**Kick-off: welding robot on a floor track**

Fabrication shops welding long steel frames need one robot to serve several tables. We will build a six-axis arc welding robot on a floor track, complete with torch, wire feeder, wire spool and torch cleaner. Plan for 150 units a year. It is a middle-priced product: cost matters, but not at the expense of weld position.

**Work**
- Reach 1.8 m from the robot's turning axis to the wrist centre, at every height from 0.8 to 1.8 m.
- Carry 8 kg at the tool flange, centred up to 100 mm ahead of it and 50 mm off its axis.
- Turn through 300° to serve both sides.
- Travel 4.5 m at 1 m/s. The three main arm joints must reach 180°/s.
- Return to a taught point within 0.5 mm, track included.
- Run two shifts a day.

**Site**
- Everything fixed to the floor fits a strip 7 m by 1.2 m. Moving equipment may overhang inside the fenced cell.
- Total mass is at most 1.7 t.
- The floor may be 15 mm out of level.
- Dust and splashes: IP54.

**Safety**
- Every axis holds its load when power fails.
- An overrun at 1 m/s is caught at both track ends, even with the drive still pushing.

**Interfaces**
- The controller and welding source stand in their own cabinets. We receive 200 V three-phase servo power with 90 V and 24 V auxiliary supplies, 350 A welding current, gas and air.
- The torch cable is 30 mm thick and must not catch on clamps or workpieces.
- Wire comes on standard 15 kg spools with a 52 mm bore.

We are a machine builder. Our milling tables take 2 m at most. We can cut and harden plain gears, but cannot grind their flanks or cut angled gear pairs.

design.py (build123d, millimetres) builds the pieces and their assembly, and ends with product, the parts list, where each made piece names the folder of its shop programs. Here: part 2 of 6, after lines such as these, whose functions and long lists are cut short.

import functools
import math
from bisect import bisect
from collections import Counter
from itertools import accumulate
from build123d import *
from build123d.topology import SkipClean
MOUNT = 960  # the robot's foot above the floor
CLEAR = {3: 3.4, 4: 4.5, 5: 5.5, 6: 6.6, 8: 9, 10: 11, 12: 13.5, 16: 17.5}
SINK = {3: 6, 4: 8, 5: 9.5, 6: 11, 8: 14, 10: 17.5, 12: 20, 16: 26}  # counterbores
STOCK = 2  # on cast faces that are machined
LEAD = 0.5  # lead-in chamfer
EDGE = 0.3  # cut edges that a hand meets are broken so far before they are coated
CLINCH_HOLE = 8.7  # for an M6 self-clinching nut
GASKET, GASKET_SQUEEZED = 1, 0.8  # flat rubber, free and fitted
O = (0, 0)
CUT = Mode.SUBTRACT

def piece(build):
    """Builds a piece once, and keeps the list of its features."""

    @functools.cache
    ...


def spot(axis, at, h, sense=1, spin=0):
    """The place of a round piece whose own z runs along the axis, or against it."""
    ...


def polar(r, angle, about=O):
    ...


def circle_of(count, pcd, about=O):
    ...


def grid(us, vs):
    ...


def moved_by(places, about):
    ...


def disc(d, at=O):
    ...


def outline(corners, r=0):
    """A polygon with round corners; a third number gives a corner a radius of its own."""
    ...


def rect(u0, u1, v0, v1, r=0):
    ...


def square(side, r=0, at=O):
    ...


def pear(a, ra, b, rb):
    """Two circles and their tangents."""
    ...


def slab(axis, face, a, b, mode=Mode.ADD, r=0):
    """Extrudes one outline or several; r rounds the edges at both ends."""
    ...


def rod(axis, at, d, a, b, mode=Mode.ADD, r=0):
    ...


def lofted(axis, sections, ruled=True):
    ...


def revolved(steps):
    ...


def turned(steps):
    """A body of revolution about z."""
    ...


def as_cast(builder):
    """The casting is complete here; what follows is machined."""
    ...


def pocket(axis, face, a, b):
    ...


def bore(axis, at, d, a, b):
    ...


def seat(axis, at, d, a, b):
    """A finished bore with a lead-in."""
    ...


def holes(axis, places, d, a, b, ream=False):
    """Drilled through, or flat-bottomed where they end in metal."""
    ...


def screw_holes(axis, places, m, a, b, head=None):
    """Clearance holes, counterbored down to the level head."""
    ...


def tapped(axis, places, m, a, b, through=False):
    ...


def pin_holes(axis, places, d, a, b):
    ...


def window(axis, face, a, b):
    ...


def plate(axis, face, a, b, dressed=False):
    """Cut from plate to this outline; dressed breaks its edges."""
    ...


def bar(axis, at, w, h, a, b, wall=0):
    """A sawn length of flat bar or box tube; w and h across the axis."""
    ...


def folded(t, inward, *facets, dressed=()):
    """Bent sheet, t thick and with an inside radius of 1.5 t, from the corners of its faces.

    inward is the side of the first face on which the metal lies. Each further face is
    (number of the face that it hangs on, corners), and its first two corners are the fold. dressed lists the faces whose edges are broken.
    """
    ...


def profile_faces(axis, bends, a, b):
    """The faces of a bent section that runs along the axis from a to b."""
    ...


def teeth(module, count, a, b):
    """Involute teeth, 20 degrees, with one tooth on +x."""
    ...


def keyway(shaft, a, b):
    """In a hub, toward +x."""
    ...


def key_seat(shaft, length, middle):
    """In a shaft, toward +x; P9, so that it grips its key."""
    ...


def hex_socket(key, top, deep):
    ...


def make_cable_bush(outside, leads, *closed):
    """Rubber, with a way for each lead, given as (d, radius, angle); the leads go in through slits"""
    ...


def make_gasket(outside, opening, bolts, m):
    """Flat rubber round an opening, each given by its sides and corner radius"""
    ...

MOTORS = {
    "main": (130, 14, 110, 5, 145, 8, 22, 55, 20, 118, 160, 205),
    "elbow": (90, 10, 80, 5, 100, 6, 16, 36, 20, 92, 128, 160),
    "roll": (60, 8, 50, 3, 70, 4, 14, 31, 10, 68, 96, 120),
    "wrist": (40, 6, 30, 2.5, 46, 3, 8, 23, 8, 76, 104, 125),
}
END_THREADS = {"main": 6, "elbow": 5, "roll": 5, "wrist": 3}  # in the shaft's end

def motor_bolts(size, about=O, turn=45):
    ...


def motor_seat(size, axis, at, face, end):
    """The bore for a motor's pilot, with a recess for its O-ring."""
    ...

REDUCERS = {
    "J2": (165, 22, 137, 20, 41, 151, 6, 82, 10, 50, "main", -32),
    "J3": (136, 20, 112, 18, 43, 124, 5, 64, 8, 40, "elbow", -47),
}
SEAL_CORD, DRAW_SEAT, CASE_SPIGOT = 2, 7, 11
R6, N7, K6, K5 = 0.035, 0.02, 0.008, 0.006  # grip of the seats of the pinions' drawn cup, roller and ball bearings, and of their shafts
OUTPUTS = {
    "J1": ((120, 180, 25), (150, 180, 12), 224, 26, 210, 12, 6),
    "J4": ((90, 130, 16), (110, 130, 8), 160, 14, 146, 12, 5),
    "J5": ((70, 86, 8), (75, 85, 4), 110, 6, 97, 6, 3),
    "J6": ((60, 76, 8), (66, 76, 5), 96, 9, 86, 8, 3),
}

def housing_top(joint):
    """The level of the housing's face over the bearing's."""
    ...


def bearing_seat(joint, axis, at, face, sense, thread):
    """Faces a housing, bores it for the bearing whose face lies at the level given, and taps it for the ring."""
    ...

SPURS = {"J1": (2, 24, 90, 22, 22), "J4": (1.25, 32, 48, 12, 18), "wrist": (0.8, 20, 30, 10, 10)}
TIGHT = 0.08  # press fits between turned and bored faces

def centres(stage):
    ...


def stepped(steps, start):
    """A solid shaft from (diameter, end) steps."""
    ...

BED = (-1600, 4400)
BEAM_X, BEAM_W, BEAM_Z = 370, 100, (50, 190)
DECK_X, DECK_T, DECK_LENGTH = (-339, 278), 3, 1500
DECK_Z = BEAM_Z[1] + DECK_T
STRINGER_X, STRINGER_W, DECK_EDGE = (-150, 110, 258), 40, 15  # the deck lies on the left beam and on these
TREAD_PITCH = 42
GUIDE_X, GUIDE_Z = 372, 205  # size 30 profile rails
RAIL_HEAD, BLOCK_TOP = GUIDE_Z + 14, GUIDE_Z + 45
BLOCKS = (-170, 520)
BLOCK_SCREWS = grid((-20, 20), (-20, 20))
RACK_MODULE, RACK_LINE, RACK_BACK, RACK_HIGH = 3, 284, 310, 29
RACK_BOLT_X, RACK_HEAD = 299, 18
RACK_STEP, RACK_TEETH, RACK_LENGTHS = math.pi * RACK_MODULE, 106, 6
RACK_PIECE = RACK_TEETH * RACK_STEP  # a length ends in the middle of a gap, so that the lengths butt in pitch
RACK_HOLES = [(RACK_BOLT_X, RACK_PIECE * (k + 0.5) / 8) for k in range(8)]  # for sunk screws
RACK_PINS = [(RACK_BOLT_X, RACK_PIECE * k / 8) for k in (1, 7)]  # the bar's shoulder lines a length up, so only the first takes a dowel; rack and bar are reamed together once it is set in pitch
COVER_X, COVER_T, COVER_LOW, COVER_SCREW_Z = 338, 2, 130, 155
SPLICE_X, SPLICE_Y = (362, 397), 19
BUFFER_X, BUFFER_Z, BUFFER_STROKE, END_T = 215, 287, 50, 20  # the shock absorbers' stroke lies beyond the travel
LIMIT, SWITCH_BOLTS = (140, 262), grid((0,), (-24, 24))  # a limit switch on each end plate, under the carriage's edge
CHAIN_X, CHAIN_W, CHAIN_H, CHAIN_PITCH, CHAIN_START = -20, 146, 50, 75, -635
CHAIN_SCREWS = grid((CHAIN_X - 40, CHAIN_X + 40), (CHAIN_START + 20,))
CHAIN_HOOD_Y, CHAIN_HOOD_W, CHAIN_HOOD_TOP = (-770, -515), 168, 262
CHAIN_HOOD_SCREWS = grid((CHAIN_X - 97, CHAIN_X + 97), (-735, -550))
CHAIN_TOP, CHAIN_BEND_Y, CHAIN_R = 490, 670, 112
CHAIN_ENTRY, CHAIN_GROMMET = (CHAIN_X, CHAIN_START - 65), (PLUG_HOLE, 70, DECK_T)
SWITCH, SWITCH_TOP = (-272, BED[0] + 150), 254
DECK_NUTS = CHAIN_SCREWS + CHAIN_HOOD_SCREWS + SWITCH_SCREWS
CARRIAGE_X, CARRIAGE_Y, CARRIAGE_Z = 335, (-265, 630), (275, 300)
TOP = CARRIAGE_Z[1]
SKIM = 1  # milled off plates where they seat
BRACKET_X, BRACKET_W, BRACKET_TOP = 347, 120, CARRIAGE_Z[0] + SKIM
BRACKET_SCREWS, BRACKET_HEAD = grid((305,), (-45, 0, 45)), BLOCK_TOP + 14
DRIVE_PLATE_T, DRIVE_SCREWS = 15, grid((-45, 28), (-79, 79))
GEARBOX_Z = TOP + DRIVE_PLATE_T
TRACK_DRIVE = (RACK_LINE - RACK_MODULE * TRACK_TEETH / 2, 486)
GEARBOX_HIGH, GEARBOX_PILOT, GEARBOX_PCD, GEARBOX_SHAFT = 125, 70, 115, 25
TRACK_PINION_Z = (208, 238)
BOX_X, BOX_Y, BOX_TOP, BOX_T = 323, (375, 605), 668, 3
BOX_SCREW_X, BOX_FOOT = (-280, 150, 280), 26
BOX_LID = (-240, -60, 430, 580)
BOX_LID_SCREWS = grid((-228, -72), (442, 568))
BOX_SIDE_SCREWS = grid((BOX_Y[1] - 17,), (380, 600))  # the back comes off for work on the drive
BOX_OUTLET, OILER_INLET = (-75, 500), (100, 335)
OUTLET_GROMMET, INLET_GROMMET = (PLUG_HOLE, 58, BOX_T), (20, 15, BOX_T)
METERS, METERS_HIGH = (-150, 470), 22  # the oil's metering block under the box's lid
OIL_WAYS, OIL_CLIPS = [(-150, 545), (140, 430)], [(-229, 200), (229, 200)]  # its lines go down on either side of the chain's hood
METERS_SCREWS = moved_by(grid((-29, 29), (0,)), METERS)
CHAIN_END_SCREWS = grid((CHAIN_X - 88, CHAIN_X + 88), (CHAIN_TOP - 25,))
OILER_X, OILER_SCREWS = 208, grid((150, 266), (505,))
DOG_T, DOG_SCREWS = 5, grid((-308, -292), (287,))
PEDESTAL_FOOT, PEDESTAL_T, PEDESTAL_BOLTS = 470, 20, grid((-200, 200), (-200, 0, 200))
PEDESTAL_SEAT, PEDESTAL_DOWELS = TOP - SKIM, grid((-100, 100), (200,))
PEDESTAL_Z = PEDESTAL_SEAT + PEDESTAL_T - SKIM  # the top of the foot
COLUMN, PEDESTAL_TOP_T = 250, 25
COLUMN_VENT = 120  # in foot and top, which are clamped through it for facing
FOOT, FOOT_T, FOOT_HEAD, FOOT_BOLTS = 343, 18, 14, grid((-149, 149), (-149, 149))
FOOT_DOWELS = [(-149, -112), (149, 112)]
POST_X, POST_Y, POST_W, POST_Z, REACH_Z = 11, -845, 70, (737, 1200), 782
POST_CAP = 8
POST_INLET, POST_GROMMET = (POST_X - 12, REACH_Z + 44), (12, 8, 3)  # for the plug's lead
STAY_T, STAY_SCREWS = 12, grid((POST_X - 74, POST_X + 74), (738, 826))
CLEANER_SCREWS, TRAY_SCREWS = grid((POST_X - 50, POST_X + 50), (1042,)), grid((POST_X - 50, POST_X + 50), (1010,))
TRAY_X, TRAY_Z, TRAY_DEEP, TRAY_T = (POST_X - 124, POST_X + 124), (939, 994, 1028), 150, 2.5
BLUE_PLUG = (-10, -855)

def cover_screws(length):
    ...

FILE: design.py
@piece
def make_rack():
    flank, tip, root = math.tan(math.radians(20)) * RACK_MODULE, RACK_LINE - RACK_MODULE, RACK_LINE + 1.25 * RACK_MODULE
    half = RACK_STEP / 4 - 0.1
    tooth = [(root, -half - 1.25 * flank), (tip, flank - half), (tip, half - flank), (root, half + 1.25 * flank)]
    front = [(x, (k + 0.5) * RACK_STEP + y) for k in range(RACK_TEETH) for x, y in tooth]
    side = Wire.make_polygon([(RACK_BACK, 0), (root, 0), *front, (root, RACK_PIECE), (RACK_BACK, RACK_PIECE)][::-1])
    with BuildPart() as p:
        slab("Z", Face(side), 0, RACK_HIGH)
        screw_holes("Z", RACK_HOLES, 8, RACK_HIGH, 0, RACK_HEAD)
        pin_holes("Z", RACK_PINS, 8, RACK_HIGH, 0)
    return p.part


@piece
def make_deck(first):
    """Bought tread plate, cut to order; its pattern is left off where chain, hood and switch lie"""
    local = lambda places: [(x, y - BED[0]) for x, y in places]
    bolts = grid(STRINGER_X, (DECK_EDGE, DECK_LENGTH - DECK_EDGE))
    tread = lofted("Z", [(DECK_T, outline([(-15, 0), (0, -4), (15, 0), (0, 4)])), (DECK_T + 1.2, outline([(-12, 0), (0, -2), (12, 0), (0, 2)]))])
    treads = []
    for i in range(14):
        for k in range(34):
            x, y = DECK_X[0] + 38 + TREAD_PITCH * i, 57 + TREAD_PITCH * k
            clear = abs(x - CHAIN_X) > 118 or first and y + BED[0] < CHAIN_HOOD_Y[0] - 15
            if clear and not (first and math.dist((x, y + BED[0]), SWITCH) < 52):
                treads.append(Pos(x, y) * Rot(0, 0, 45 - 90 * ((i + k) % 2)) * tread)
    with BuildPart() as p:
        slab("Z", rect(*DECK_X, 0.5, DECK_LENGTH - 0.5), 0, DECK_T)
        holes("Z", bolts, 7, DECK_T, 0)  # wide for M5, as the two rows lie far apart on the welded bed
        if first:
            holes("Z", local(DECK_NUTS + [SWITCH]), CLINCH_HOLE, DECK_T, 0)
            holes("Z", local([CHAIN_ENTRY]), CHAIN_GROMMET[0], DECK_T, 0)
    with SkipClean():
        return p.part.fuse(*treads)


@piece
def make_side_cover(length):
    outside = BEAM_X + BEAM_W / 2 + COVER_T
    with BuildPart() as p:
        folded(COVER_T, (0, 0, -1), *profile_faces("Y", [(COVER_X, TOP), (outside, TOP), (outside, COVER_LOW)], 0.25 - length / 2, length / 2 - 0.25), dressed=(0, 1))
        screw_holes("X", grid(cover_screws(length), (COVER_SCREW_Z,)), 6, outside, outside - COVER_T)
        screw_holes("Z", grid(SPLICE_X, (SPLICE_Y - length / 2, length / 2 - SPLICE_Y)), 5, TOP, TOP - COVER_T)
    return p.part


@piece
def make_splice():
    with BuildPart() as p:
        plate("Z", rect(SPLICE_X[0] - 12, SPLICE_X[1] + 12, -35, 35, 3), -6, 0)
        tapped("Z", grid(SPLICE_X, (-SPLICE_Y, SPLICE_Y)), 5, 0, -6, True)
    return p.part


def chain_bars(z, ys):
    return [rect(y, y + 26, h, h + 5) for y in ys for h in (z + 0.5, z + CHAIN_H - 5.5)]


@piece
def make_chain_run():
    """The run on the deck, as long as it lies there with the carriage at the far end."""
    half = CHAIN_W / 2
    with BuildPart() as p:
        slab("X", rect(CHAIN_START, CHAIN_START + 40, 0, 4), 10 - half, half - 10)
        screw_holes("Z", [(x - CHAIN_X, y) for x, y in CHAIN_SCREWS], 6, 4, 0)
        for s in (-1, 1):
            slab("X", rect(CHAIN_START, BED[1] - 10, 0, CHAIN_H, 12), s * half, s * (half - 10))
        slab("X", chain_bars(0, range(CHAIN_START + 90, BED[1] - 60, CHAIN_PITCH)), 10 - half, half - 10)
    return p.part


@piece
def make_chain_bend():
    """The chain is one strand of 5.5 m whose bend rolls at half the carriage's speed."""
    half, r, low = CHAIN_W / 2, CHAIN_R, CHAIN_TOP - 2 * CHAIN_R
    hook = outline([(BOX_Y[1], CHAIN_TOP), (CHAIN_BEND_Y + r, CHAIN_TOP, r), (CHAIN_BEND_Y + r, low, r), (CHAIN_BEND_Y - 30, low), (CHAIN_BEND_Y - 30, low + CHAIN_H),
                    (CHAIN_BEND_Y + r - CHAIN_H, low + CHAIN_H, r - CHAIN_H), (CHAIN_BEND_Y + r - CHAIN_H, CHAIN_TOP - CHAIN_H, r - CHAIN_H), (BOX_Y[1], CHAIN_TOP - CHAIN_H)])
    round_bars = [Pos(CHAIN_BEND_Y, low + r) * Rot(0, 0, t) * rect(x, x + 6, -11, 11, 1) for t in (-72, -36, 0, 36, 72) for x in (r - 8, r - CHAIN_H + 1)]
    with BuildPart() as p:
        for s in (-1, 1):
            slab("X", hook, s * half, s * (half - 10))
            slab("X", rect(BOX_Y[1], BOX_Y[1] + 5, CHAIN_TOP - CHAIN_H, CHAIN_TOP), s * half, s * (half + 28))
        slab("X", chain_bars(CHAIN_TOP - CHAIN_H, range(BOX_Y[1] + 30, CHAIN_BEND_Y - 26, CHAIN_PITCH)) + round_bars, 10 - half, half - 10)
        screw_holes("Y", [(x - CHAIN_X, z) for x, z in CHAIN_END_SCREWS], 6, BOX_Y[1] + 5, BOX_Y[1])
    return p.part


@piece
def make_chain_hood():
    """Its round nose is bent in four steps"""
    (front, back), half, high = CHAIN_HOOD_Y, CHAIN_HOOD_W / 2, CHAIN_HOOD_TOP - DECK_Z
    bow = lambda r: [polar(r, t, (front + high - 1, 1)) for t in (90, 112.5, 135, 157.5, 180)]
    nose = profile_faces("X", [(back, high), *bow(high - 1)], -half, half)
    knee = bow(high - 1)[0][0] + 2
    sides = [(0, [(s * half, knee, high), (s * half, back, high), (s * half, back, 0), (s * half, front + 4, 0), *((s * half, *at) for at in bow(high - 5)[3:0:-1]), (s * half, knee, high - 5)]) for s in (-1, 1)]
    feet = [(k, [(s * half, front + 8, 0), (s * half, back, 0), (s * (half + 22), back, 0), (s * (half + 22), front + 8, 0)]) for k, s in ((5, -1), (6, 1))]
    with BuildPart() as p:
        folded(1.5, (0, 0, -1), *nose, *sides, *feet)
        screw_holes("Z", [(x - CHAIN_X, y) for x, y in CHAIN_HOOD_SCREWS], 6, 0, -1.5)
    return p.part


# ---------------------------------------------------------------- carriage and pedestal
def box_screws(y):
    return grid(BOX_SCREW_X, (y,))


BOX_FRONT_SCREWS, BOX_BACK_SCREWS = box_screws(BOX_Y[0] - 16), box_screws(BOX_Y[1] + 14)
BRACKET_BOLTS = [(s * x, at + y) for s in (-1, 1) for at in BLOCKS for x, y in BRACKET_SCREWS]
BLOCK_BOLTS = [(s * GUIDE_X + x, at + y) for s in (-1, 1) for at in BLOCKS for x, y in BLOCK_SCREWS]


@piece
def make_carriage_plate():
    (front, back), low, x, notch = CARRIAGE_Y, CARRIAGE_Z[0], CARRIAGE_X, BUFFER_X + 20
    with BuildPart() as p:
        plate("Z", outline([(-x, front), (notch, front, 2), (notch, front + 6, 2), (x, front + 6), (x, back), (-x, back)], 6), low, TOP, dressed=True)
        window("Z", disc(84, TRACK_DRIVE), TOP, low)
        for at in OIL_WAYS:
            window("Z", disc(40, at), TOP, low)
        pocket("Z", square(PEDESTAL_FOOT + 16, 26), TOP, PEDESTAL_SEAT)
        for s, y in grid((-1, 1), BLOCKS):  # the brackets' seats, in one plane
            pocket("Z", rect(*sorted((s * (BRACKET_X - BRACKET_W / 2), s * (x + 25))), y - 83, y + 83, 12), low, BRACKET_TOP)
        tapped("Z", PEDESTAL_BOLTS, 16, PEDESTAL_SEAT, low, True)
        pin_holes("Z", PEDESTAL_DOWELS, 10, PEDESTAL_SEAT, low)
        tapped("Z", moved_by(DRIVE_SCREWS, TRACK_DRIVE), 10, TOP, TOP - 17)
        tapped("Z", METERS_SCREWS, 5, TOP, TOP - 11)
        tapped("Z", BOX_FRONT_SCREWS + BOX_BACK_SCREWS, 6, TOP, TOP - 12)
        tapped("Z", BRACKET_BOLTS, 10, BRACKET_TOP, BRACKET_TOP + 16)
        tapped("Z", OIL_CLIPS, 5, low, low + 9)
        tapped("Y", DOG_SCREWS, 5, front, front + 10)
    return p.part


@piece
def make_block_bracket():
    """Reaches under the side cover to a guide block."""
    faced = rect(BRACKET_X - 75, BRACKET_X + 75, -85, 85, 12)
    with BuildPart() as p:
        bar("Y", (BRACKET_X, (BLOCK_TOP + BRACKET_TOP) / 2), BRACKET_W, 30, -70, 70)
        pocket("Z", faced, BRACKET_TOP + STOCK, BRACKET_TOP)
        pocket("Z", faced, BLOCK_TOP - STOCK, BLOCK_TOP)
        screw_holes("Z", moved_by(BLOCK_SCREWS, (GUIDE_X, 0)), 8, BRACKET_TOP, BLOCK_TOP, BLOCK_TOP + 16)
        screw_holes("Z", BRACKET_SCREWS, 10, BLOCK_TOP, BRACKET_TOP, BRACKET_HEAD)
    return p.part


@piece
def make_drive_plate():
    """Carries the gearbox."""
    with BuildPart() as p:
        plate("Z", rect(-62, 62, -95, 95, 8), 0, DRIVE_PLATE_T)
        seat("Z", O, GEARBOX_PILOT, DRIVE_PLATE_T, 0)
        holes("Z", DRIVE_SCREWS, 12, DRIVE_PLATE_T, 0)
        screw_holes("Z", circle_of(4, GEARBOX_PCD), 8, 0, DRIVE_PLATE_T, 9)
    return p.part


@piece
def make_switch_dog():
    with BuildPart() as p:
        plate("Y", outline([(-317, 297), (-283, 297), (-283, 266), (-262, 266), (-262, 256), (-317, 256)], 3), -DOG_T, 0)
        screw_holes("Y", DOG_SCREWS, 5, -DOG_T, 0)
    return p.part


@piece
def make_track_switch():
    """Inductive; z = 0 under its foot. The dog passes 2 mm over the reference switch's end, the carriage's edge over a limit switch's side"""
    with BuildPart() as p:
        slab("Z", rect(-11, 11, -32, 32, 4), 0, 4)
        slab("Z", rect(-11, 11, -15, 15, 2), 4, SWITCH_TOP - DECK_Z)
        rod("Z", O, 8, -10, 0)
        screw_holes("Z", SWITCH_BOLTS, 6, 4, 0)
    return p.part


@piece
def make_metering_block():
    """Shares the oil out to the four guide blocks and the pinion."""
    with BuildPart() as p:
        slab("Z", rect(-36, 36, -10, 10, 2), 0, METERS_HIGH)
        rod("Y", grid(range(-20, 21, 10), (METERS_HIGH / 2,)), 8, 10, 22)
        screw_holes("Z", moved_by(METERS_SCREWS, (-METERS[0], -METERS[1])), 5, METERS_HIGH, 0)
    return p.part


@piece
def make_gearbox_case():
    """Planetary gearbox: z = 0 on the drive plate, the motor on top."""
    frame, _, pilot, high = MOTORS["main"][:4]
    with BuildPart() as p:
        slab("Z", square(102, 8), 0, 12)
        rod("Z", O, 98, 12, GEARBOX_HIGH - 22)
        slab("Z", square(frame, 8), GEARBOX_HIGH - 22, GEARBOX_HIGH)
        rod("Z", O, GEARBOX_PILOT - 0.04, -35, 0)
        rod("Z", O, pilot, GEARBOX_HIGH - high - 1, GEARBOX_HIGH, CUT)
        rod("Z", O, 44.2, 0, GEARBOX_HIGH, CUT)
        rod("Z", O, 32.1, -35, 0, CUT)
        tapped("Z", circle_of(4, GEARBOX_PCD), 8, 0, 12, True)
        tapped("Z", motor_bolts("main"), 8, GEARBOX_HIGH, GEARBOX_HIGH - 15)
    return p.part


@piece
def make_gearbox_output():
    low, high = (z - GEARBOX_Z for z in TRACK_PINION_Z)
    with BuildPart() as p:
        turned(stepped([(GEARBOX_SHAFT, high), (32, 0.1), (44, 55)], low + 0.5))
        key_seat(GEARBOX_SHAFT, 20, (low + high) / 2)
        tapped("Z", [O], 8, low + 0.5, low + 20)
    return p.part


@piece
def make_gearbox_input():
    """Keyed to the motor's shaft and drawn on by a screw: z = 0 at the motor's flange."""
    shaft, length = MOTORS["main"][6:8]
    with BuildPart() as p:
        turned([(shaft + 0.02, 10, LEAD), (44, 10), (44, GEARBOX_HIGH - 55.5), (0, GEARBOX_HIGH - 55.5), (0, length), (shaft + 0.02, length)])
        keyway(shaft, 10, length)
        screw_holes("Z", [O], END_THREADS["main"], GEARBOX_HIGH - 55.5, length, length + DRAW_SEAT)
    return p.part


@piece
def make_drive_box():
    (front, back), x, gap = BOX_Y, BOX_X, BOX_T + 0.5
    top = [(-x, front, BOX_TOP), (x, front, BOX_TOP), (x, back, BOX_TOP), (-x, back, BOX_TOP)]
    face = [(gap - x, front, BOX_TOP), (x - gap, front, BOX_TOP), (x - gap, front, TOP + BOX_T), (gap - x, front, TOP + BOX_T)]
    foot = [face[3], face[2], (x - gap, front - BOX_FOOT, TOP + BOX_T), (gap - x, front - BOX_FOOT, TOP + BOX_T)]
    sides = [(0, [(s * x, front, BOX_TOP), (s * x, back, BOX_TOP), (s * x, back, TOP + 0.5), (s * x, front, TOP + 0.5)]) for s in (-1, 1)]
    with BuildPart() as p:
        folded(BOX_T, (0, 0, -1), top, (0, face), (1, foot), *sides, dressed=(0, 2, 3, 4))  # the edges of the front lie in the seams
        screw_holes("Z", BOX_FRONT_SCREWS, 6, TOP + BOX_T, TOP)
        window("Y", disc(OUTLET_GROMMET[0], BOX_OUTLET), front, front + BOX_T)
        window("Y", disc(INLET_GROMMET[0], OILER_INLET), front, front + BOX_T)
        window("Z", rect(BOX_LID[0] + 24, BOX_LID[1] - 24, BOX_LID[2] + 10, BOX_LID[3] - 10, 8), BOX_TOP, BOX_TOP - BOX_T)
        tapped("Z", BOX_LID_SCREWS, 3, BOX_TOP, BOX_TOP - BOX_T, True)
        holes("Y", OILER_SCREWS, CLINCH_HOLE, front, front + BOX_T)
        for s in (-1, 1):
            screw_holes("X", BOX_SIDE_SCREWS, 6, s * x, s * (x - BOX_T))
    return p.part


@piece
def make_box_back():
    y, x, low, top, room = BOX_Y[1], BOX_X - BOX_T, TOP + 14, BOX_TOP - 9, 1.5
    back = profile_faces("X", [(y, BOX_TOP - BOX_T - room), (y, TOP + BOX_T), (y + BOX_FOOT - BOX_T, TOP + BOX_T)], -x, x)
    sides = [(0, [(s * x, y, low), (s * x, y, top), (s * x, y - 28, top), (s * x, y - 28, low)]) for s in (-1, 1)]
    with BuildPart() as p:
        folded(BOX_T, (0, -1, 0), *back, *sides, dressed=(0, 1))
        screw_holes("Z", BOX_BACK_SCREWS, 6, TOP + BOX_T, TOP)
        window("Y", rect(CHAIN_X - 62, CHAIN_X + 62, CHAIN_TOP - CHAIN_H + 2, CHAIN_TOP - 2, 6), y, y - BOX_T)
        for s in (-1, 1):
            holes("X", BOX_SIDE_SCREWS, CLINCH_HOLE, s * x, s * (x - BOX_T))
        holes("Y", CHAIN_END_SCREWS, CLINCH_HOLE, y, y - BOX_T)
    return p.part


@piece
def make_box_lid():
    with BuildPart() as p:
        plate("Z", rect(*BOX_LID, 4), 0, 2)
        screw_holes("Z", BOX_LID_SCREWS, 3, 2, 0)
    return p.part


@piece
def make_oiler_head():
    """Lubricator: y = 0 on the box's front."""
    with BuildPart() as p:
        slab("Z", rect(-64, 64, -108, 0, 8), 468, 482, r=2)
        add(lofted("Z", [(482, rect(-48, 48, -100, -8, 8)), (556, rect(-45, 45, -97, -8, 8)), (562, rect(-39, 39, -91, -12, 6))]))
        slab("Y", rect(-68, 68, 475, 520, 5), -4, 0)
        rod("Z", (-28, -28), 24, 556, 572)
        screw_holes("Y", [(x - OILER_X, z) for x, z in OILER_SCREWS], 6, -4, 0)
    return p.part


@piece
def make_oiler_tank():
    with BuildPart() as p:
        add(lofted("Z", [(340, rect(-50, 50, -96, -12, 12)), (348, rect(-55, 55, -101, -7, 14)), (468, rect(-58, 58, -104, -4, 14))]))
        slab("Z", rect(-51, 51, -97, -11, 11), 348, 468, CUT)
    return p.part


@piece
def make_pedestal_foot():
    """Foot and top are faced after welding."""
    edge, seam = PEDESTAL_FOOT / 2 + 15, PEDESTAL_FOOT / 2 - 60
    with BuildPart() as p:
        plate("Z", square(PEDESTAL_FOOT, 18), -SKIM, PEDESTAL_T - SKIM, dressed=True)
        screw_holes("Z", PEDESTAL_BOLTS, 16, PEDESTAL_T - SKIM, -SKIM)
        window("Z", disc(COLUMN_VENT), PEDESTAL_T - SKIM, -SKIM)
        for x0, x1 in ((-seam - 5, seam + 5), (-edge, -seam), (seam, edge)):  # in three strips, between which the clamps are moved
            pocket("Z", rect(x0, x1, -edge, edge, 12), -SKIM, 0)
        pin_holes("Z", PEDESTAL_DOWELS, 10, 0, PEDESTAL_T - SKIM)
    return p.part


@piece
def make_column():
    with BuildPart() as p:
        bar("Z", O, COLUMN, COLUMN, PEDESTAL_Z, MOUNT + SKIM - PEDESTAL_TOP_T, wall=10)
        tapped("Y", STAY_SCREWS, 10, -COLUMN / 2, 10 - COLUMN / 2, True)
    return p.part


@piece
def make_pedestal_top():
    """Drawn in the robot's frame."""
    side, low = 350, SKIM - PEDESTAL_TOP_T
    with BuildPart() as p:
        plate("Z", square(side, 10), low, SKIM, dressed=True)
        window("Z", disc(COLUMN_VENT), SKIM, low)
        for at in grid((-133, 133), (-133, 133)):  # under the robot's four pads
            pocket("Z", square(114, 12, at), SKIM, 0)
        chamfer([e for e in p.edges().filter_by_position(Axis.Z, 0, 0) if max(abs(e.center().X), abs(e.center().Y)) > side / 2 - 5 and e.length > 10], EDGE)
        tapped("Z", FOOT_BOLTS, 16, 0, low, True)
        pin_holes("Z", FOOT_DOWELS, 10, 0, low)
    return p.part


@piece
def make_bottle():
    with BuildPart() as p:
        add(lofted("Z", [(0, square(66, 10)), (4, square(74, 12)), (82, square(74, 12)), (94, square(56, 26)), (108, square(56, 26))]))
        slab("Z", square(71, 11), 5, 81, CUT)
        rod("Z", O, 50, 81, 108, CUT)
    return p.part


@piece
def make_bottle_cap():
    with BuildPart() as p:
        turned([(58, 95), (68, 95), (67, 116, 2), (0, 116), (0, 108), (58, 108)])
    return p.part


# ---------------------------------------------------------------- torch cleaner on its arm
@piece
def make_stay_plate():
    with BuildPart() as p:
        plate("Y", rect(POST_X - 90, POST_X + 90, 720, 844, 8), -STAY_T, 0)
        screw_holes("Y", STAY_SCREWS, 10, -STAY_T, 0)
    return p.part


@piece
def make_stay_tube():
    with BuildPart() as p:
        bar("Y", O, 60, 60, POST_Y + POST_W / 2, -COLUMN / 2 - STAY_T, wall=4)
        holes("Z", [(0, -400)], 6, -30, -26)  # vent
    return p.part


@piece
def make_cleaner_post():
    with BuildPart() as p:
        bar("Z", O, POST_W, POST_W, *POST_Z, wall=3)
        holes("Y", moved_by([POST_INLET], (-POST_X, 0)), POST_GROMMET[0], POST_W / 2, POST_W / 2 - 3)
    return p.part


@piece
def make_post_cap():
    with BuildPart() as p:
        plate("Z", square(POST_W - 2, 6, (POST_X, POST_Y)), -POST_CAP, 0)
        tapped("Z", [BLUE_PLUG], 12, -POST_CAP, 0, True)
    return p.part


@piece
def make_cleaner_plate():
    with BuildPart() as p:
        plate("Y", rect(POST_X - 64, POST_X + 64, 996, 1190, 6), 0, 10)
        tapped("Y", CLEANER_SCREWS + TRAY_SCREWS, 8, 0, 10, True)
    return p.part


@piece
def make_tray():
    (x0, x1), (low, rim, high), front, gap = TRAY_X, TRAY_Z, -TRAY_DEEP, TRAY_T + 0.5
    floor = [(x0, front, low), (x1, front, low), (x1, 0, low), (x0, 0, low)]
    walls = [(0, [(x0, y, low), (x1, y, low), (x1, y, z), (x0, y, z)]) for y, z in ((front, rim), (0, high))]
    sides = [(0, [(x, front + gap, low), (x, -gap, low), (x, -gap, high), (x, front + gap, rim)]) for x in TRAY_X]
    with BuildPart() as p:
        folded(TRAY_T, (0, 0, 1), floor, *sides, *walls, dressed=range(5))
        screw_holes("Y", TRAY_SCREWS, 8, 0, -TRAY_T)
    return p.part


# The cleaner's parts: y = 0 on the plate that carries it.
REAMER, SPRAYER = (7, -52), (-124, -42)

@piece
def make_cleaner_frame():
    with BuildPart() as p:
        slab("Y", rect(-64, 87, 1030, 1369, 2), -12, 0)
        slab("Y", rect(24, 87, 1302, 1356, 2), -34, -12)  # nozzle vee
        slab("Y", rect(24, 40, 1302, 1356, 2), -70, -34)
        slab("Y", rect(-20, 34, 1200, 1260), -52, -12)
        rod("Z", REAMER, 32, 1087, 1296)  # air motor
        slab("Y", rect(-135, -64, 1246, 1262), -50, -6)
        add(Pos(*SPRAYER) * revolved([(0, 1262), (57, 1262), (57, 1295), (56, 1296), (57, 1297), (57, 1362), (56, 1363), (57, 1364), (57, 1383, 1), (24, 1383), (24, 1300), (0, 1300)]))
        slab("Y", rect(87, 141, 1325, 1339), -62, -2)  # wire cutter's jaws
        rod("Y", [(94, 1332), (134, 1332), (78, 1313), (78, 1345)], 7, -64, -30, r=1)  # screws of the jaws and the vee
        rod("Y", [(-12, 1092), (26, 1092)], 9, -15, -10, r=1)
        screw_holes("Y", CLEANER_SCREWS, 8, -12, 0)
    return p.part


@piece
def make_cleaner_guard():
    """The reamer's guard, with the valve box on its left and the cutter's chute on its right."""
    with BuildPart() as p:
        slab("Z", rect(-46, 66, -84, -12, 3), 1156, 1299)
        slab("Y", rect(-64, 87, 1167, 1299), -15, -12)
        slab("Z", rect(-44, 64, -82, -12), 1156, 1297, CUT)
        slab("Y", [rect(-25, -10, 1115, 1160, 2), rect(26, 44, 1115, 1160, 2)], -83, -80)
        rod("Y", [(-54, 1253), (75, 1253)], 9, -18, -15, r=1)
        slab("Y", rect(-147, -64, 1175, 1246, 1), -70, -2)
        rod("Y", [(-136, 1229), (-120, 1229)], 8, -73, -68, r=1)
        slab("Y", outline([(87, 1044), (141, 1099), (141, 1325), (87, 1325)]), -62, -2)
        slab("Y", outline([(89, 1044), (139, 1095), (139, 1323), (89, 1323)]), -60, -4, CUT)
        slab("Y", rect(108, 121, 1303, 1325), -62, -58, CUT)
    return p.part


@piece
def make_cleaner_cylinder():
    with BuildPart() as p:
        slab("X", rect(-66, -12, 1303, 1358, 4), -95, -30)
        slab("X", [rect(-66, -64, z, z + 3) for z in (1315, 1329, 1343)], -95, -30, CUT)
        slab("X", rect(-68, -12, 1300, 1362, 2), -30, -15)
        slab("X", rect(-30, -12, 1303, 1360), -15, 24)
    return p.part


@piece
def make_cleaner_gauge():
    with BuildPart() as p:
        slab("Y", rect(46, 63, 1302, 1359, 1), -70, -34)
        add(Pos(53, -52) * revolved([(0, 1359), (10, 1359), (10, 1368), (7, 1368), (7, 1394), (2, 1400), (0, 1400)]))
    return p.part


@piece
def make_cleaner_silencer():
    with BuildPart() as p:
        turned([(0, 1037), (25, 1037, 3), (25, 1087, 1), (0, 1087)])
    return p.part


@piece
def make_cleaner_fittings():
    """The air fittings on the frame's left edge."""
    with BuildPart() as p:
        slab("Z", rect(-84, -64, -20, -2, 2), 1073, 1089)
        rod("X", (-11, 1081), 13, -96, -84, r=1)
        rod("Y", (-78, 1078), 11, -46, -20, r=1)
    return p.part


@piece
def make_cleaner_bottle():
    with BuildPart() as p:
        slab("Z", rect(141, 166, -40, 10, 6), 1075, 1158, r=4)
        rod("Z", (153, -15), 18, 1158, 1162)
    return p.part


@piece
def make_cleaner_bottle_cap():
    with BuildPart() as p:
        rod("Z", (153, -15), 23, 1162, 1180, r=1.5)
    return p.part


@piece
def make_blue_plug():
    """Hangs down from z = 0, with its dust cap on a strap."""
    with BuildPart() as p:
        turned([(0, 10), (12, 10, 0.6), (12, 0), (22, 0), (22, -16), (20, -16), (20, -48), (27, -48), (27, -62), (22, -62), (22, -86), (24, -86), (24, -98), (12, -106), (0, -106)])
        slab("Y", rect(8, 30, -56, -53), -2, 2)
        rod("Y", (36, -62), 26, -6, 6, r=2)
    return p.part


# ---------------------------------------------------------------- base and J1
BASE_PLAN = [(135, -114), (135, 126), (107, 160), (-105, 160), (-160, 125), (-160, -82), (-120, -114)]
BASE_WALL, BASE_EAVES, BASE_NECK, BASE_LEFT, BASE_BACK = 10, 205, 250, 160, -162
J1_FACE = 271  # top of the J1 bearing
J1_LOW = J1_FACE - OUTPUTS["J1"][0][2]
TURRET_FACE, TURRET_PILOT = 299, 100
J1_SHAFT = (60, 205)  # the hypoid pinion, along Y
J1_MOTOR_ANGLE = -70
J1_MOTOR = polar(centres("J1"), J1_MOTOR_ANGLE, J1_SHAFT)
CASE_FACE, CASE_FLOOR, CASE_RIM = -116, -136, -183
CASE_BOLTS = [polar(50, t, J1_SHAFT) for t in (0, 60, 120, 180)] + [(2, 150)]
CASE_DOWELS = [polar(50, 30, J1_SHAFT), (-12, 178)]
CASE_R = (106, 42)
CASE_TOP = J1_SHAFT[1] + CASE_R[0]
COVER_BOLTS = [polar(CASE_R[0] - 5.5, t, J1_SHAFT) for t in (-10, 38, 86, 134, 182, 230)] + [polar(CASE_R[1] - 5.5, J1_MOTOR_ANGLE + t, J1_MOTOR) for t in (-45, 45)]
J1_BEARING_SIZE, J1_AT = (30, 72, 20.75), (84, 124)  # two steep tapered bearings back to back along the pinion, which counts to the right
J1_FRONT_SIZE = (30, 62, 21.25)  # the front one is smaller outside, as the mesh presses it down on the roof of the motor's bay
J1_SPACER = J1_AT[0] + J1_FRONT_SIZE[2]
J1_GEARS = 149
J1_NUT = (20, 38, 18, 32)  # precision lock nut M20 x 1: thread, outside, height, face
BATH, PINION_WAY, BATH_WALL = 172, 46, 13  # cored for the oil
J1_RING_BOLTS, J1_RING_HEAD, J1_RING_PILOT = circle_of(12, 102), 232, 82
TURRET_BOLTS = [polar(61, t) for t in range(-30, 211, 30)]
TURRET_DOWELS = [polar(61, t) for t in (240, 300)]
PIPE_D, PIPE_SEAT, PIPE_Z, PIPE_SEAL = 70, 66, (168, 182, 325), (70, 90, 10)
# The leads that rise through the pipe, as (d, radius, angle): two arm trunks, welding current, gas, feeder, J2 motor and J2 encoder
RISER_LEADS = ((17, 11.5, 90), (17, 11.5, 210), (17, 11.5, 330), (6, 17, 30), (5, 17, 270), (12, 19.5, 150), (6, 23.5, 50))
PIPE_BORE, PIPE_THROAT, PIPE_LEDGE = 60, 56, 230
BASE_CLAMP, BASE_CLAMP_BORE = (24, 83), 45  # on the bulkhead, at the end of the harness's loop; the bundle is 46 across there
BASE_EARTH, EARTH_FACE = grid((-100,), (50, 74)), -120  # a bare pad with two threads: the earth lead, and a strap to the connector panel
FOOT_PADS = grid((-82, 22), (166,))
PANEL, PANEL_OPENING = (-72, 115, 35, 175, 6), (-48, 91, 48, 162, 8)
PANEL_BOLTS = grid((-62, 105), (45, 165))
PANEL_SOCKET, PANEL_STUD, PANEL_GAS, PANEL_EARTH = (22, 85), (-29, 138), (70, 140), (-55, 100)
SOCKET_BOLTS = moved_by(grid((-51.5, 51.5), (-16, 16)), PANEL_SOCKET)  # size 16 B housing: 103 x 32
BOARD_AT, BOARD_SIZE, BOARD_HOLES, BOARD_LIFT = (22, 135), (62, 40), grid((-27, 27), (0,)), 8
BATTERY = (-51, 128)
BATTERY_BOLTS, LID_BOLTS = grid((-38, 38), (-31, 31)), grid((-39, 39), (0,))
CELLS = [-21.75 + 14.5 * k for k in range(4)]
APRON_SCREWS, APRON_TOP, APRON_T = [(36, 160), (14, 92)], 202, 2
APRON_LUG = (156, -90)  # carries the apron's roof, and is the third foot when the base lies on its front
J1_FILLER, J1_DRAIN = (J1_SHAFT[0], -143), (J1_MOTOR[0], J1_MOTOR[1] - 22)  # the gear case and the bath under the J1 bearing share their oil; the filler's plug is a breather
J1_LEVEL = Plane((J1_SHAFT[0], -160, J1_SHAFT[1]), (0, 1, 0), (polar(1, 148)[0], 0, polar(1, 148)[1]))  # the oil stands up to this plug in the gear case, half way up the J1 bearing
STOP_BLOCK, STOP_BOLTS = (-85, -5, 210, 240), grid((127,), (-75, -55, -35, -15))  # pad for a stop that narrows the range of J1
STRIKER_BOLTS = grid((96, 116), (-68,))  # under the turret, for that stop's striker
FOOT_RELIEF, BASE_FLOOR, FOOT_BOSS = 3, 12, FOOT_T + 3
# The motor lies in a bay that is walled off from the electrics, and open to the front and the left under the apron.
# It is unscrewed from the left, drawn 64 mm along its shaft and lifted out to the front, while the gears stay as they are set
BAY_BACK, BAY_STEP, BAY_Z, BULKHEAD, BAY_SLANT = 26, -35, (30, 165), 8, 26
J1_LEADS = [(112, 116), (112, 78)]  # where power and encoder leads pass the bulkhead
BULKHEAD_GROMMETS = [(32, 12, BULKHEAD), (20, 6, BULKHEAD)]  # slit; their holes pass the plugs


def tangent_plan(reach):
    """The base's plan with each side set at reach(its own distance) from the J1 axis."""
    lines = []
    for p, q in zip(BASE_PLAN, BASE_PLAN[1:] + BASE_PLAN[:1]):
        n = Vector(q[1] - p[1], p[0] - q[0]).normalized()
        lines.append((n, reach(n.dot(Vector(p)))))
    return outline([((c * m.Y - d * n.Y) / n.cross(m).Z, (d * n.X - c * m.X) / n.cross(m).Z) for (n, c), (m, d) in zip(lines[-1:] + lines, lines)], 6)


def motor_bay(wall):
    """Square as far as the motor's flange is drawn, then with a slant that clears the cable pipe."""
    x, low, top, front, slant = BAY_BACK - wall, BAY_Z[0] - 4 * wall, BAY_Z[1] + wall, 200, BAY_SLANT + 0.6 * wall
    upper = [(front, low), (front, top), (x + slant, top), (x, top - slant)]
    with BuildPart() as bay:
        slab("Y", rect(x, front, low, top, 2 + wall), -135, BAY_STEP + wall)
        slab("Y", outline([(x, low), *upper], 2 + wall), -135, BASE_LEFT - BASE_WALL + wall)
        slab("Y", outline([(x, low + slant + 3), (x + slant, low), *upper], 2 + wall), 0, BASE_LEFT + 1)
    return bay.part


@piece
def make_base():
    """A closed box behind the motor's bay: floor, bulkhead and the sill under the motor tie the front bolts to the walls."""
    neck, half, top = OUTPUTS["J1"][2], FOOT / 2, J1_FACE + housing_top("J1")
    with BuildPart() as room:
        add(lofted("Z", [(BASE_FLOOR, tangent_plan(lambda d: d - BASE_WALL)), (BASE_EAVES - 6, tangent_plan(lambda d: d - BASE_WALL)), (BASE_NECK - 12, tangent_plan(lambda d: 104))]))
        rod("Z", O, BATH + 2 * BATH_WALL, PIPE_Z[0], J1_FACE, CUT, r=4)
        rod("Y", J1_SHAFT, 120, CASE_FACE, -52, CUT)
        rod("Y", J1_SHAFT, PINION_WAY + 2 * BATH_WALL, -52, 0, CUT)
        rod("Y", APRON_SCREWS, 16, BASE_LEFT - 18, BASE_LEFT, CUT)
        slab("Y", rect(-30, 30, 130, 200, 10), CASE_FACE, -94, CUT)
        slab("X", [square(22, 6, at) for at in PANEL_BOLTS], BASE_BACK, BASE_BACK + 22, CUT)
        add(motor_bay(BULKHEAD), mode=CUT)
    with BuildPart() as p:
        waist = [(half, -half), (half, half), (100, half), (88, half - 7), (-88, half - 7), (-100, half), (-half, half), (-half, -half), (-100, -half), (-88, 7 - half), (88, 7 - half), (100, -half)]
        slab("Z", outline(waist, 10), -STOCK, FOOT_T)
        rod("Z", FOOT_BOLTS, 42, FOOT_T, FOOT_BOSS)
        add(lofted("Z", [(FOOT_T, tangent_plan(lambda d: d)), (BASE_EAVES, tangent_plan(lambda d: d)), (BASE_NECK, tangent_plan(lambda d: 114))]))
        slab("Z", rect(16, half - 6, -132, 132, 8), FOOT_T, BAY_Z[0])  # sill
        slab("Z", [rect(x - 18, x + 18, BASE_LEFT - 8, half, 4) for x, _ in FOOT_PADS], FOOT_RELIEF, FOOT_BOSS)
        slab("Y", pear(BASE_EARTH[0], 11, BASE_EARTH[1], 11), EARTH_FACE - STOCK, -108)
        rod("Z", O, neck, BASE_NECK, top + STOCK)
        rod("Y", J1_SHAFT, 124, CASE_FACE - STOCK, -60)  # pad for the gear case
        slab("Y", rect(-28, 40, 132, 200, 10), CASE_FACE - STOCK, -108)
        slab("X", rect(*STOP_BLOCK, 4), 90, 140)
        slab("Z", rect(128, half, APRON_LUG[1] - 14, APRON_LUG[1] + 14, 4), APRON_TOP - APRON_T - 10, APRON_TOP - APRON_T)
        slab("X", rect(-74, 117, 33, 177, 8), BASE_BACK - STOCK, -150)
        add(room.part, mode=CUT)
        rod("Z", O, BATH, PIPE_Z[0] + 10, J1_FACE + 12, CUT, r=4)  # oil bath
        rod("Z", O, 86, PIPE_Z[0] + 5, PIPE_Z[1] + STOCK)
        rod("Z", O, PIPE_SEAT - 2 * STOCK, PIPE_Z[0] - 1, PIPE_Z[1] + STOCK, CUT)
        add(motor_bay(0), mode=CUT)
        rod("X", moved_by(grid((0,), CLAMP_SCREWS), BASE_CLAMP), 16, BAY_BACK - 1, BAY_BACK + 4)
        slab("X", rect(*PANEL_OPENING), BASE_BACK - STOCK, -135, CUT)
        for axis in "XY":  # it stands on four corner pads
            slab(axis, rect(-88, 88, -10, FOOT_RELIEF, 3), -half, half, CUT)
        slab("Y", Pos(*BATTERY) * rect(-34, 34, -29, 29, 4), 140, 170, CUT)
        rod("Y", J1_SHAFT, PINION_WAY, CASE_FACE - STOCK, -15, CUT)
        rod("Y", J1_SHAFT, J1_FRONT_SIZE[1] - 2 * STOCK, CASE_FACE - STOCK, -J1_AT[0] - STOCK, CUT)
        as_cast(p)
        pocket("Z", square(FOOT + 20, 10), -STOCK, 0)
        holes("Z", FOOT_BOLTS, CLEAR[16], 0, FOOT_BOSS)
        holes("Z", FOOT_BOLTS, SINK[16], FOOT_BOSS, FOOT_HEAD)
        pin_holes("Z", FOOT_DOWELS, 10, 0, 11)
        bearing_seat("J1", "Z", O, J1_FACE, 1, 12)
        bore("Z", O, 96, PIPE_Z[1] + STOCK, PIPE_Z[1])
        seat("Z", O, PIPE_SEAT, PIPE_Z[1], PIPE_Z[0] - 1)
        tapped("Z", STOP_BOLTS, 8, STOP_BLOCK[3], STOP_BLOCK[3] - 16)
        pocket("Y", rect(-45, 140, 118, 282, 12), CASE_FACE - STOCK, CASE_FACE)
        seat("Y", J1_SHAFT, J1_FRONT_SIZE[1] - N7, CASE_FACE, -J1_AT[0])
        tapped("Y", CASE_BOLTS, 8, CASE_FACE, CASE_FACE + 15)
        pin_holes("Y", CASE_DOWELS, 6, CASE_FACE, CASE_FACE + 9)
        pocket("X", rect(-88, 131, 21, 191, 12), BASE_BACK - STOCK, BASE_BACK)
        tapped("X", PANEL_BOLTS, 5, BASE_BACK, BASE_BACK + 12)
        for at, (d, _, _) in zip(J1_LEADS, BULKHEAD_GROMMETS):
            holes("X", [at], d, BAY_BACK, BAY_BACK - BULKHEAD)
        tapped("X", moved_by(grid((0,), CLAMP_SCREWS), BASE_CLAMP), 6, BAY_BACK - BULKHEAD, BAY_BACK + 4, True)
        holes("Y", BASE_EARTH, 23, EARTH_FACE - STOCK, EARTH_FACE)
        tapped("Y", BASE_EARTH, 5, EARTH_FACE, EARTH_FACE + 10)
        tapped("Z", FOOT_PADS, 5, FOOT_BOSS, FOOT_BOSS - 10)
        tapped("Y", moved_by(BATTERY_BOLTS, BATTERY), 4, BASE_LEFT, BASE_LEFT - BASE_WALL, True)
        tapped("Y", APRON_SCREWS, 5, BASE_LEFT, BASE_LEFT - BASE_WALL)
        tapped("Z", [APRON_LUG], 5, APRON_TOP - APRON_T, APRON_TOP - APRON_T - 10, True)
    return p.part


@piece
def make_cable_pipe():
    low, step, top, ledge = (z - PIPE_Z[1] for z in (*PIPE_Z, PIPE_LEDGE))
    with BuildPart() as p:
        turned([(PIPE_THROAT, low, 2), (PIPE_SEAT + TIGHT, low, LEAD), (PIPE_SEAT + TIGHT, step), (PIPE_D, step), (PIPE_D, top, 1.5), (PIPE_BORE, top, 1.5), (PIPE_BORE, ledge), (PIPE_THROAT, ledge)])
    return p.part


def make_pipe_bush():
    """Keeps the rising leads apart and dirt out of the base. It lies greased and with play on the pipe's ledge, so it turns with the leads and grips nothing."""
    return make_cable_bush(PIPE_BORE - 0.8, RISER_LEADS)


@piece
def make_j1_hub():
    """z = 0 on the bearing's face."""
    (d, _, wide), (track, _, _) = OUTPUTS["J1"][:2]
    face, low = TURRET_FACE - J1_FACE, 0.1 - wide
    with BuildPart() as p:
        turned([(74, low - 5), (J1_RING_PILOT - 0.04, low - 5, LEAD), (J1_RING_PILOT - 0.04, low), (d, low, 1), (d, 0), (track - 8, 0), (track - 8, 2), (track, 2, 1), (track, face, 1),
                (TURRET_PILOT - 0.04, face), (TURRET_PILOT - 0.04, face + 5, LEAD), (PIPE_SEAL[1], face + 5, LEAD), (PIPE_SEAL[1], face - 5), (74, face - 5)])
        tapped("Z", TURRET_BOLTS, 10, face, face - 18)
        pin_holes("Z", TURRET_DOWELS, 10, face, face - 14)
        tapped("Z", J1_RING_BOLTS, 8, low, low + 15)
    return p.part


@piece
def make_j1_ring():
    """z = 0 against the bearing."""
    deep = J1_SHAFT[1] + 17.2 - J1_LOW
    with BuildPart() as p:
        turned([(J1_RING_PILOT, 0), (142, 0), (142, -2), (166, -2), (166, deep), (120, deep), (118, deep + 1), (J1_RING_PILOT, deep + 1)])
        screw_holes("Z", J1_RING_BOLTS, 8, deep + 1, 0, J1_RING_HEAD - J1_LOW)
    return p.part


J1_END = J1_GEARS + SPURS["J1"][3]
J1_KEY = J1_END - 13


@piece
def make_j1_pinion_shaft():
    """The lock nut clamps cone, spacer, cone and wheel solid against the shaft's collar with 30 kN, more than the mesh's 22 kN of thrust at its peak."""
    (d, _, w), end = J1_BEARING_SIZE, J1_END + J1_NUT[2] + 2
    with BuildPart() as p:
        turned(stepped([(34, 60), (d, J1_AT[0] - 5), (38, J1_AT[0]), (d + K5, J1_SPACER), (d - 0.1, J1_AT[1]), (d + K5, J1_AT[1] + w - 0.5), (SPURS["J1"][4], J1_END - 1.5), (J1_NUT[0], end)], 24))
        key_seat(SPURS["J1"][4], 20, J1_KEY)
        hex_socket(8, end, 10)
    return p.part


@piece
def make_inner_spacer(shaft, outside, long):
    """Between the inner rings of a pair of bearings. It is ground to the length that gives the pair its preload, and the nut's force passes through it and not through the rollers"""
    with BuildPart() as p:
        turned([(shaft + 0.1, 0, 0.3), (outside, 0, 0.3), (outside, long, 0.3), (shaft + 0.1, long, 0.3)])
    return p.part


def make_j1_inner_spacer():
    return make_inner_spacer(J1_BEARING_SIZE[0], 36, J1_AT[1] - J1_SPACER)


@piece
def make_j1_spacer():
    """Between the front bearing's cup and the gear case, which takes the pinion's thrust"""
    hole, od, long = 52, J1_FRONT_SIZE[1] - 0.1, -CASE_FACE - J1_SPACER
    with BuildPart() as p:
        turned([(hole, 0, LEAD), (od, 0, LEAD), (od, long, LEAD), (hole, long, LEAD)])
    return p.part


@piece
def make_j1_wheel():
    module, _, count, wide, shaft = SPURS["J1"]
    tip, hub = module * (count + 2), J1_AT[1] + J1_BEARING_SIZE[2] - J1_GEARS
    with BuildPart() as p:
        turned([(shaft + 0.02, hub, LEAD), (38, hub, LEAD), (38, 0), (tip, 0, LEAD), (tip, wide, LEAD), (shaft + 0.02, wide, LEAD)])
        teeth(module, count, 0, wide)
        keyway(shaft, hub, wide)
        holes("Z", circle_of(6, 104), 25, wide, 0)
    return p.part


@piece
def make_gear_case():
    frame, _, _, high = MOTORS["main"][:4]
    boss = -J1_AT[1] - 21
    with BuildPart() as p:
        slab("Y", pear(J1_SHAFT, CASE_R[0], J1_MOTOR, CASE_R[1]), CASE_FACE - 8, CASE_RIM - STOCK)
        slab("Y", pear(J1_SHAFT, 62, CASE_BOLTS[-1], 14), CASE_FACE + STOCK, CASE_FLOOR)
        rod("Y", CASE_DOWELS[1], 18, CASE_FACE + STOCK, CASE_FLOOR)
        slab("Y", square(frame + 2, 10, J1_MOTOR), CASE_FACE + STOCK, CASE_FLOOR)
        slab("Y", pear(J1_SHAFT, CASE_R[0] - 11, J1_MOTOR, CASE_R[1] - 11), CASE_FLOOR, CASE_RIM - 10, CUT, r=3)
        rod("Y", J1_SHAFT, 84, CASE_FLOOR + 2, boss)
        rod("Y", J1_SHAFT, 56, CASE_FACE + STOCK, boss, CUT)
        rod("Y", J1_MOTOR, 55, CASE_FACE + STOCK, CASE_FLOOR - 1, CUT)
        as_cast(p)
        pocket("Y", rect(-60, 180, 18, 325, 12), CASE_FACE + STOCK, CASE_FACE)
        seat("Y", J1_SHAFT, J1_BEARING_SIZE[1] - N7, boss, -J1_AT[1])
        motor_seat("main", "Y", J1_MOTOR, CASE_FACE, CASE_FACE - high - 1)
        tapped("Y", motor_bolts("main", J1_MOTOR), 8, CASE_FACE, CASE_FACE - 14)
        pin_holes("Y", CASE_DOWELS, 6, CASE_FACE, CASE_FACE - 9)
        pocket("Y", pear(J1_SHAFT, CASE_R[0] + 8, J1_MOTOR, CASE_R[1] + 8), CASE_RIM - STOCK, CASE_RIM)
        screw_holes("Y", CASE_BOLTS, 8, CASE_FLOOR, CASE_FACE, CASE_FLOOR + 2)
        tapped("Y", COVER_BOLTS, 5, CASE_RIM, CASE_RIM + 12)
        tapped("Z", [J1_FILLER], 10, CASE_TOP, CASE_TOP - 12, True)
        tapped(J1_LEVEL, [O], 8, CASE_R[0], CASE_R[0] - 12, True)
    return p.part


COVER_FLANGE, COVER_NOSE = CASE_RIM - 8, -232


@piece
def make_gear_cover():
    deep = CASE_RIM - COVER_NOSE
    with BuildPart() as p:
        slab("Y", pear(J1_SHAFT, CASE_R[0], J1_MOTOR, CASE_R[1]), CASE_RIM + STOCK, COVER_FLANGE)
        add(spot("Y", J1_SHAFT, CASE_RIM, -1) * revolved([(0, 0), (186, 0), (186, 9), (96, 27), (62, deep - 3), (54, deep), (0, deep)]))
        add(spot("Y", J1_SHAFT, CASE_RIM, -1) * revolved([(0, -STOCK), (176, -STOCK), (176, 3), (90, 20), (48, deep - 8), (30, deep - 8), (22, deep - 12), (0, deep - 12)]), mode=CUT)  # an even wall, with a boss for the plug
        rod("Y", COVER_BOLTS, 10, COVER_FLANGE, COVER_FLANGE - STOCK)
        as_cast(p)
        holes("Y", COVER_BOLTS, 12, COVER_FLANGE - STOCK, COVER_FLANGE)  # spot faces
        pocket("Y", pear(J1_SHAFT, CASE_R[0] + 8, J1_MOTOR, CASE_R[1] + 8), CASE_RIM + STOCK, CASE_RIM)
        screw_holes("Y", COVER_BOLTS, 5, CASE_RIM, COVER_FLANGE)
        tapped("Y", [J1_SHAFT], 12, COVER_NOSE, COVER_NOSE + 12, True)  # to turn the pinion by hand
        tapped("Y", [J1_DRAIN], 8, COVER_FLANGE, CASE_RIM, True)
    return p.part


@piece
def make_motor_apron():
    """The sheet cover over the J1 motor."""
    left, low, top = BASE_LEFT + APRON_T, 33, APRON_TOP
    knee, heel, hip = (192, 62, top), (172, 87, low), 112
    front = [(192, -160, top), knee, heel, (172, -160, low)]
    roof = [(192, -112, top), (192, 57, top), (137, 126, top), (137, -112, top)]
    corner = [knee, heel, (hip, left, low), (hip, left, top)]
    side = [(hip, left, low), (hip, left, 186), (53, left, 186), (4, left, 135), (4, left, 88), (42, left, low)]
    with BuildPart() as p:
        folded(APRON_T, (-1, 0, 0), front, (0, roof), (0, corner), (2, side), dressed=range(4))
        screw_holes("Z", [APRON_LUG], 5, top, top - APRON_T)
        screw_holes("Y", APRON_SCREWS, 5, left, BASE_LEFT)
    return p.part


PANEL_T, PANEL_BACK = 5, BASE_BACK - GASKET_SQUEEZED
STUD_HOLE, STUD_WALL, STUD_FLANGE = 20, 6, 34  # the welding stud's insulation
STUD_LUG_T, STUD_LUG_END = 3, (0, -21, 36)


@piece
def make_connector_panel():
    with BuildPart() as p:
        plate("X", rect(*PANEL), -PANEL_T, 0)
        window("X", Pos(*PANEL_SOCKET) * rect(-43, 43, -17, 17, 3), -PANEL_T, 0)
        screw_holes("X", PANEL_BOLTS, 5, -PANEL_T, 0)
        tapped("X", SOCKET_BOLTS, 4, -PANEL_T, 0, True)
        holes("X", [PANEL_STUD], STUD_HOLE, -PANEL_T, 0)
        holes("X", [PANEL_GAS], 12.5, -PANEL_T, 0)
        tapped("X", [PANEL_EARTH], 5, -PANEL_T, 0, True)
        tapped("X", moved_by(BOARD_HOLES, BOARD_AT), 3, -PANEL_T, 0, True)
    return p.part


def make_panel_gasket():
    return make_gasket(PANEL, PANEL_OPENING, tuple(PANEL_BOLTS), 5)


@piece
def make_panel_socket():
    """Heavy-duty connector, size 16 B: z = 0 on the panel."""
    with BuildPart() as p:
        slab("Z", rect(-58, 58, -22, 22, 4), 0, 4)
        slab("Z", rect(-46, 46, -21, 21, 4), 4, 28)
        slab("Z", rect(-40, 40, -15, 15, 2), -16, 0)
        screw_holes("Z", moved_by(SOCKET_BOLTS, (-PANEL_SOCKET[0], -PANEL_SOCKET[1])), 4, 4, 0)
    return p.part


@piece
def make_panel_plug():
    with BuildPart() as p:
        add(lofted("Z", [(28, rect(-46, 46, -21, 21, 4)), (72, rect(-46, 46, -21, 21, 4)), (92, rect(-34, 34, -20, 20, 8))]))
        rod("Z", [(-15, 0), (15, 0)], 27, 92, 114, r=3)
    return p.part


@piece
def make_gas_fitting():
    with BuildPart() as p:
        turned([(0, -16), (12, -16, 0.6), (12, 0), (19, 0), (19, 8), (14, 8), (14, 26, 1), (0, 26)])
    return p.part


@piece
def make_welding_terminal():
    """The brass socket and its stud: z = 0 on the panel, which it does not touch."""
    with BuildPart() as p:
        turned([(0, -30), (12, -30, 0.6), (12, STUD_WALL), (24, STUD_WALL), (24, 36, 1), (0, 36)])
    return p.part


@piece
def make_terminal_bush():
    """Lines the panel's hole and shrouds the socket."""
    with BuildPart() as p:
        turned([(12.2, 0.5 - PANEL_T), (STUD_HOLE - 0.3, 0.5 - PANEL_T, LEAD), (STUD_HOLE - 0.3, 0), (STUD_FLANGE, 0), (STUD_FLANGE, 8), (30, 10), (30, 44, 1), (24.2, 44), (24.2, STUD_WALL), (12.2, STUD_WALL)])
    return p.part


@piece
def make_welding_lug():
    """Cranked square, so that its barrel points into the base."""
    with BuildPart() as p:
        slab("Z", pear(O, 11, STUD_LUG_END[:2], 7.5), 0, STUD_LUG_T)
        rod("Z", STUD_LUG_END[:2], 14, STUD_LUG_T, STUD_LUG_END[2])
        rod("Z", O, 13, 0, STUD_LUG_T, CUT)
    return p.part


@piece
def make_standoff():
    with BuildPart() as p:
        slab("Z", outline(circle_of(6, 6.35)), 0, BOARD_LIFT)
        rod("Z", O, 3, -5, 0)
        tapped("Z", [O], 3, BOARD_LIFT, 2)
    return p.part


BOARD_T = 1.6


@piece
def make_battery_board():
    with BuildPart() as p:
        slab("Z", rect(-BOARD_SIZE[0] / 2, BOARD_SIZE[0] / 2, -BOARD_SIZE[1] / 2, BOARD_SIZE[1] / 2), 0, BOARD_T)
        rod("Z", BOARD_HOLES, 3.2, 0, BOARD_T, CUT)
    return p.part


@piece
def make_battery_box():
    with BuildPart() as p:
        slab("Z", rect(-44, 44, -37, 37, 4), 0, 6)
        slab("Z", rect(-32, 32, -27.5, 27.5, 3), -14, 0)
        slab("Z", rect(-29.2, 29.2, -25.2, 25.2), -11, 6, CUT)
        screw_holes("Z", BATTERY_BOLTS, 4, 6, 0, 2)
        tapped("Z", LID_BOLTS, 4, 6, 0, True)
    return p.part


@piece
def make_battery_lid():
    with BuildPart() as p:
        slab("Z", rect(-44, 44, -37, 37, 4), 0, 5)
        fillet(p.edges().group_by(Axis.Z)[-1], 2)
        slab("Z", rect(-28, 28, -24, 24), -2.4, 0)
        rod("Z", [(1.3 * x, y) for x, y in LID_BOLTS], 36, 5, 3, CUT)  # a scallop round each screw
        screw_holes("Z", LID_BOLTS, 4, 3, 0)
    return p.part


@piece
def make_cell():
    with BuildPart() as p:
        turned([(0, 0), (14.3, 0, 0.4), (14.3, 49.1, 0.4), (5.1, 49.1), (5.1, 50.3), (0, 50.3)])
    return p.part


# ---------------------------------------------------------------- turret and J2
CHEEK = -84  # the face that carries the J2 reducer
J2_MOTOR_Y = CHEEK - REDUCERS["J2"][11]
J2_FACE = CHEEK - REDUCERS["J2"][4]
TURRET_TOP, TURRET_HEAD, TURRET_LOW = 335, 322, 317
CHEEK_OUTLINE = [(-102, TURRET_LOW, 4), (138, TURRET_LOW, 22), (167, 358, 30), (167, 540, 90), (-12, 540, 70), (-102, 425, 40)]
HOOD_X, HOOD_Z, HOOD_WALL = (-22, 170), (338, 539), 3
HOOD_SCREW_Y = -36
HOOD_CORNER = 34
HOOD_UNDER = Plane((HOOD_X[1] - HOOD_CORNER, HOOD_SCREW_Y, HOOD_Z[0] + HOOD_CORNER), (0, 1, 0), (math.sin(math.radians(30)), 0, -math.cos(math.radians(30))))  # slants, so that a driver clears the base
HOOD_BEHIND = (HOOD_SCREW_Y, 478)
HOOD_PADS = (HOOD_X[0] + HOOD_WALL + 0.15, HOOD_CORNER - HOOD_WALL - 0.15)
HOOD_ROWS = [(102, 2, 9, 1, 0.1), (124, 2.5, 10, 6, 0.15), (141, 4, 12, 12, 0.3), (153, 7.5, 13, 16, 0.5), (161, 14, 14, 19, 0.8), (164, 24, 14, 20, 1)]  # level, inset, fall of the top and of the front, turn of the wall
# Place, seat and turn of three M10 eye bolts of 230 kg each. The arm's centre of mass lies between them, bare or dressed, and no leg of a three-leg sling takes over 105 kg
EYES = [((102, -68), 543, 50), ((-62, -68), 496, 0), ((-48, 68), 337, 90)]
J2_STOPS = (-52, 225)  # each meets the buffer 4 degrees beyond the range
J2_PORTS = [("Z", (28, -61), 540, 472), ("X", (-61, 410), 167, 108)]  # grease out and in
CLAMP_SCREWS, TURRET_CLAMP, TURRET_CLAMP_X = (-9, 9), (-68, 408), -104
SPOOL_PAD, SPOOL_BOLTS = 343, grid((-112,), (-22, 22))
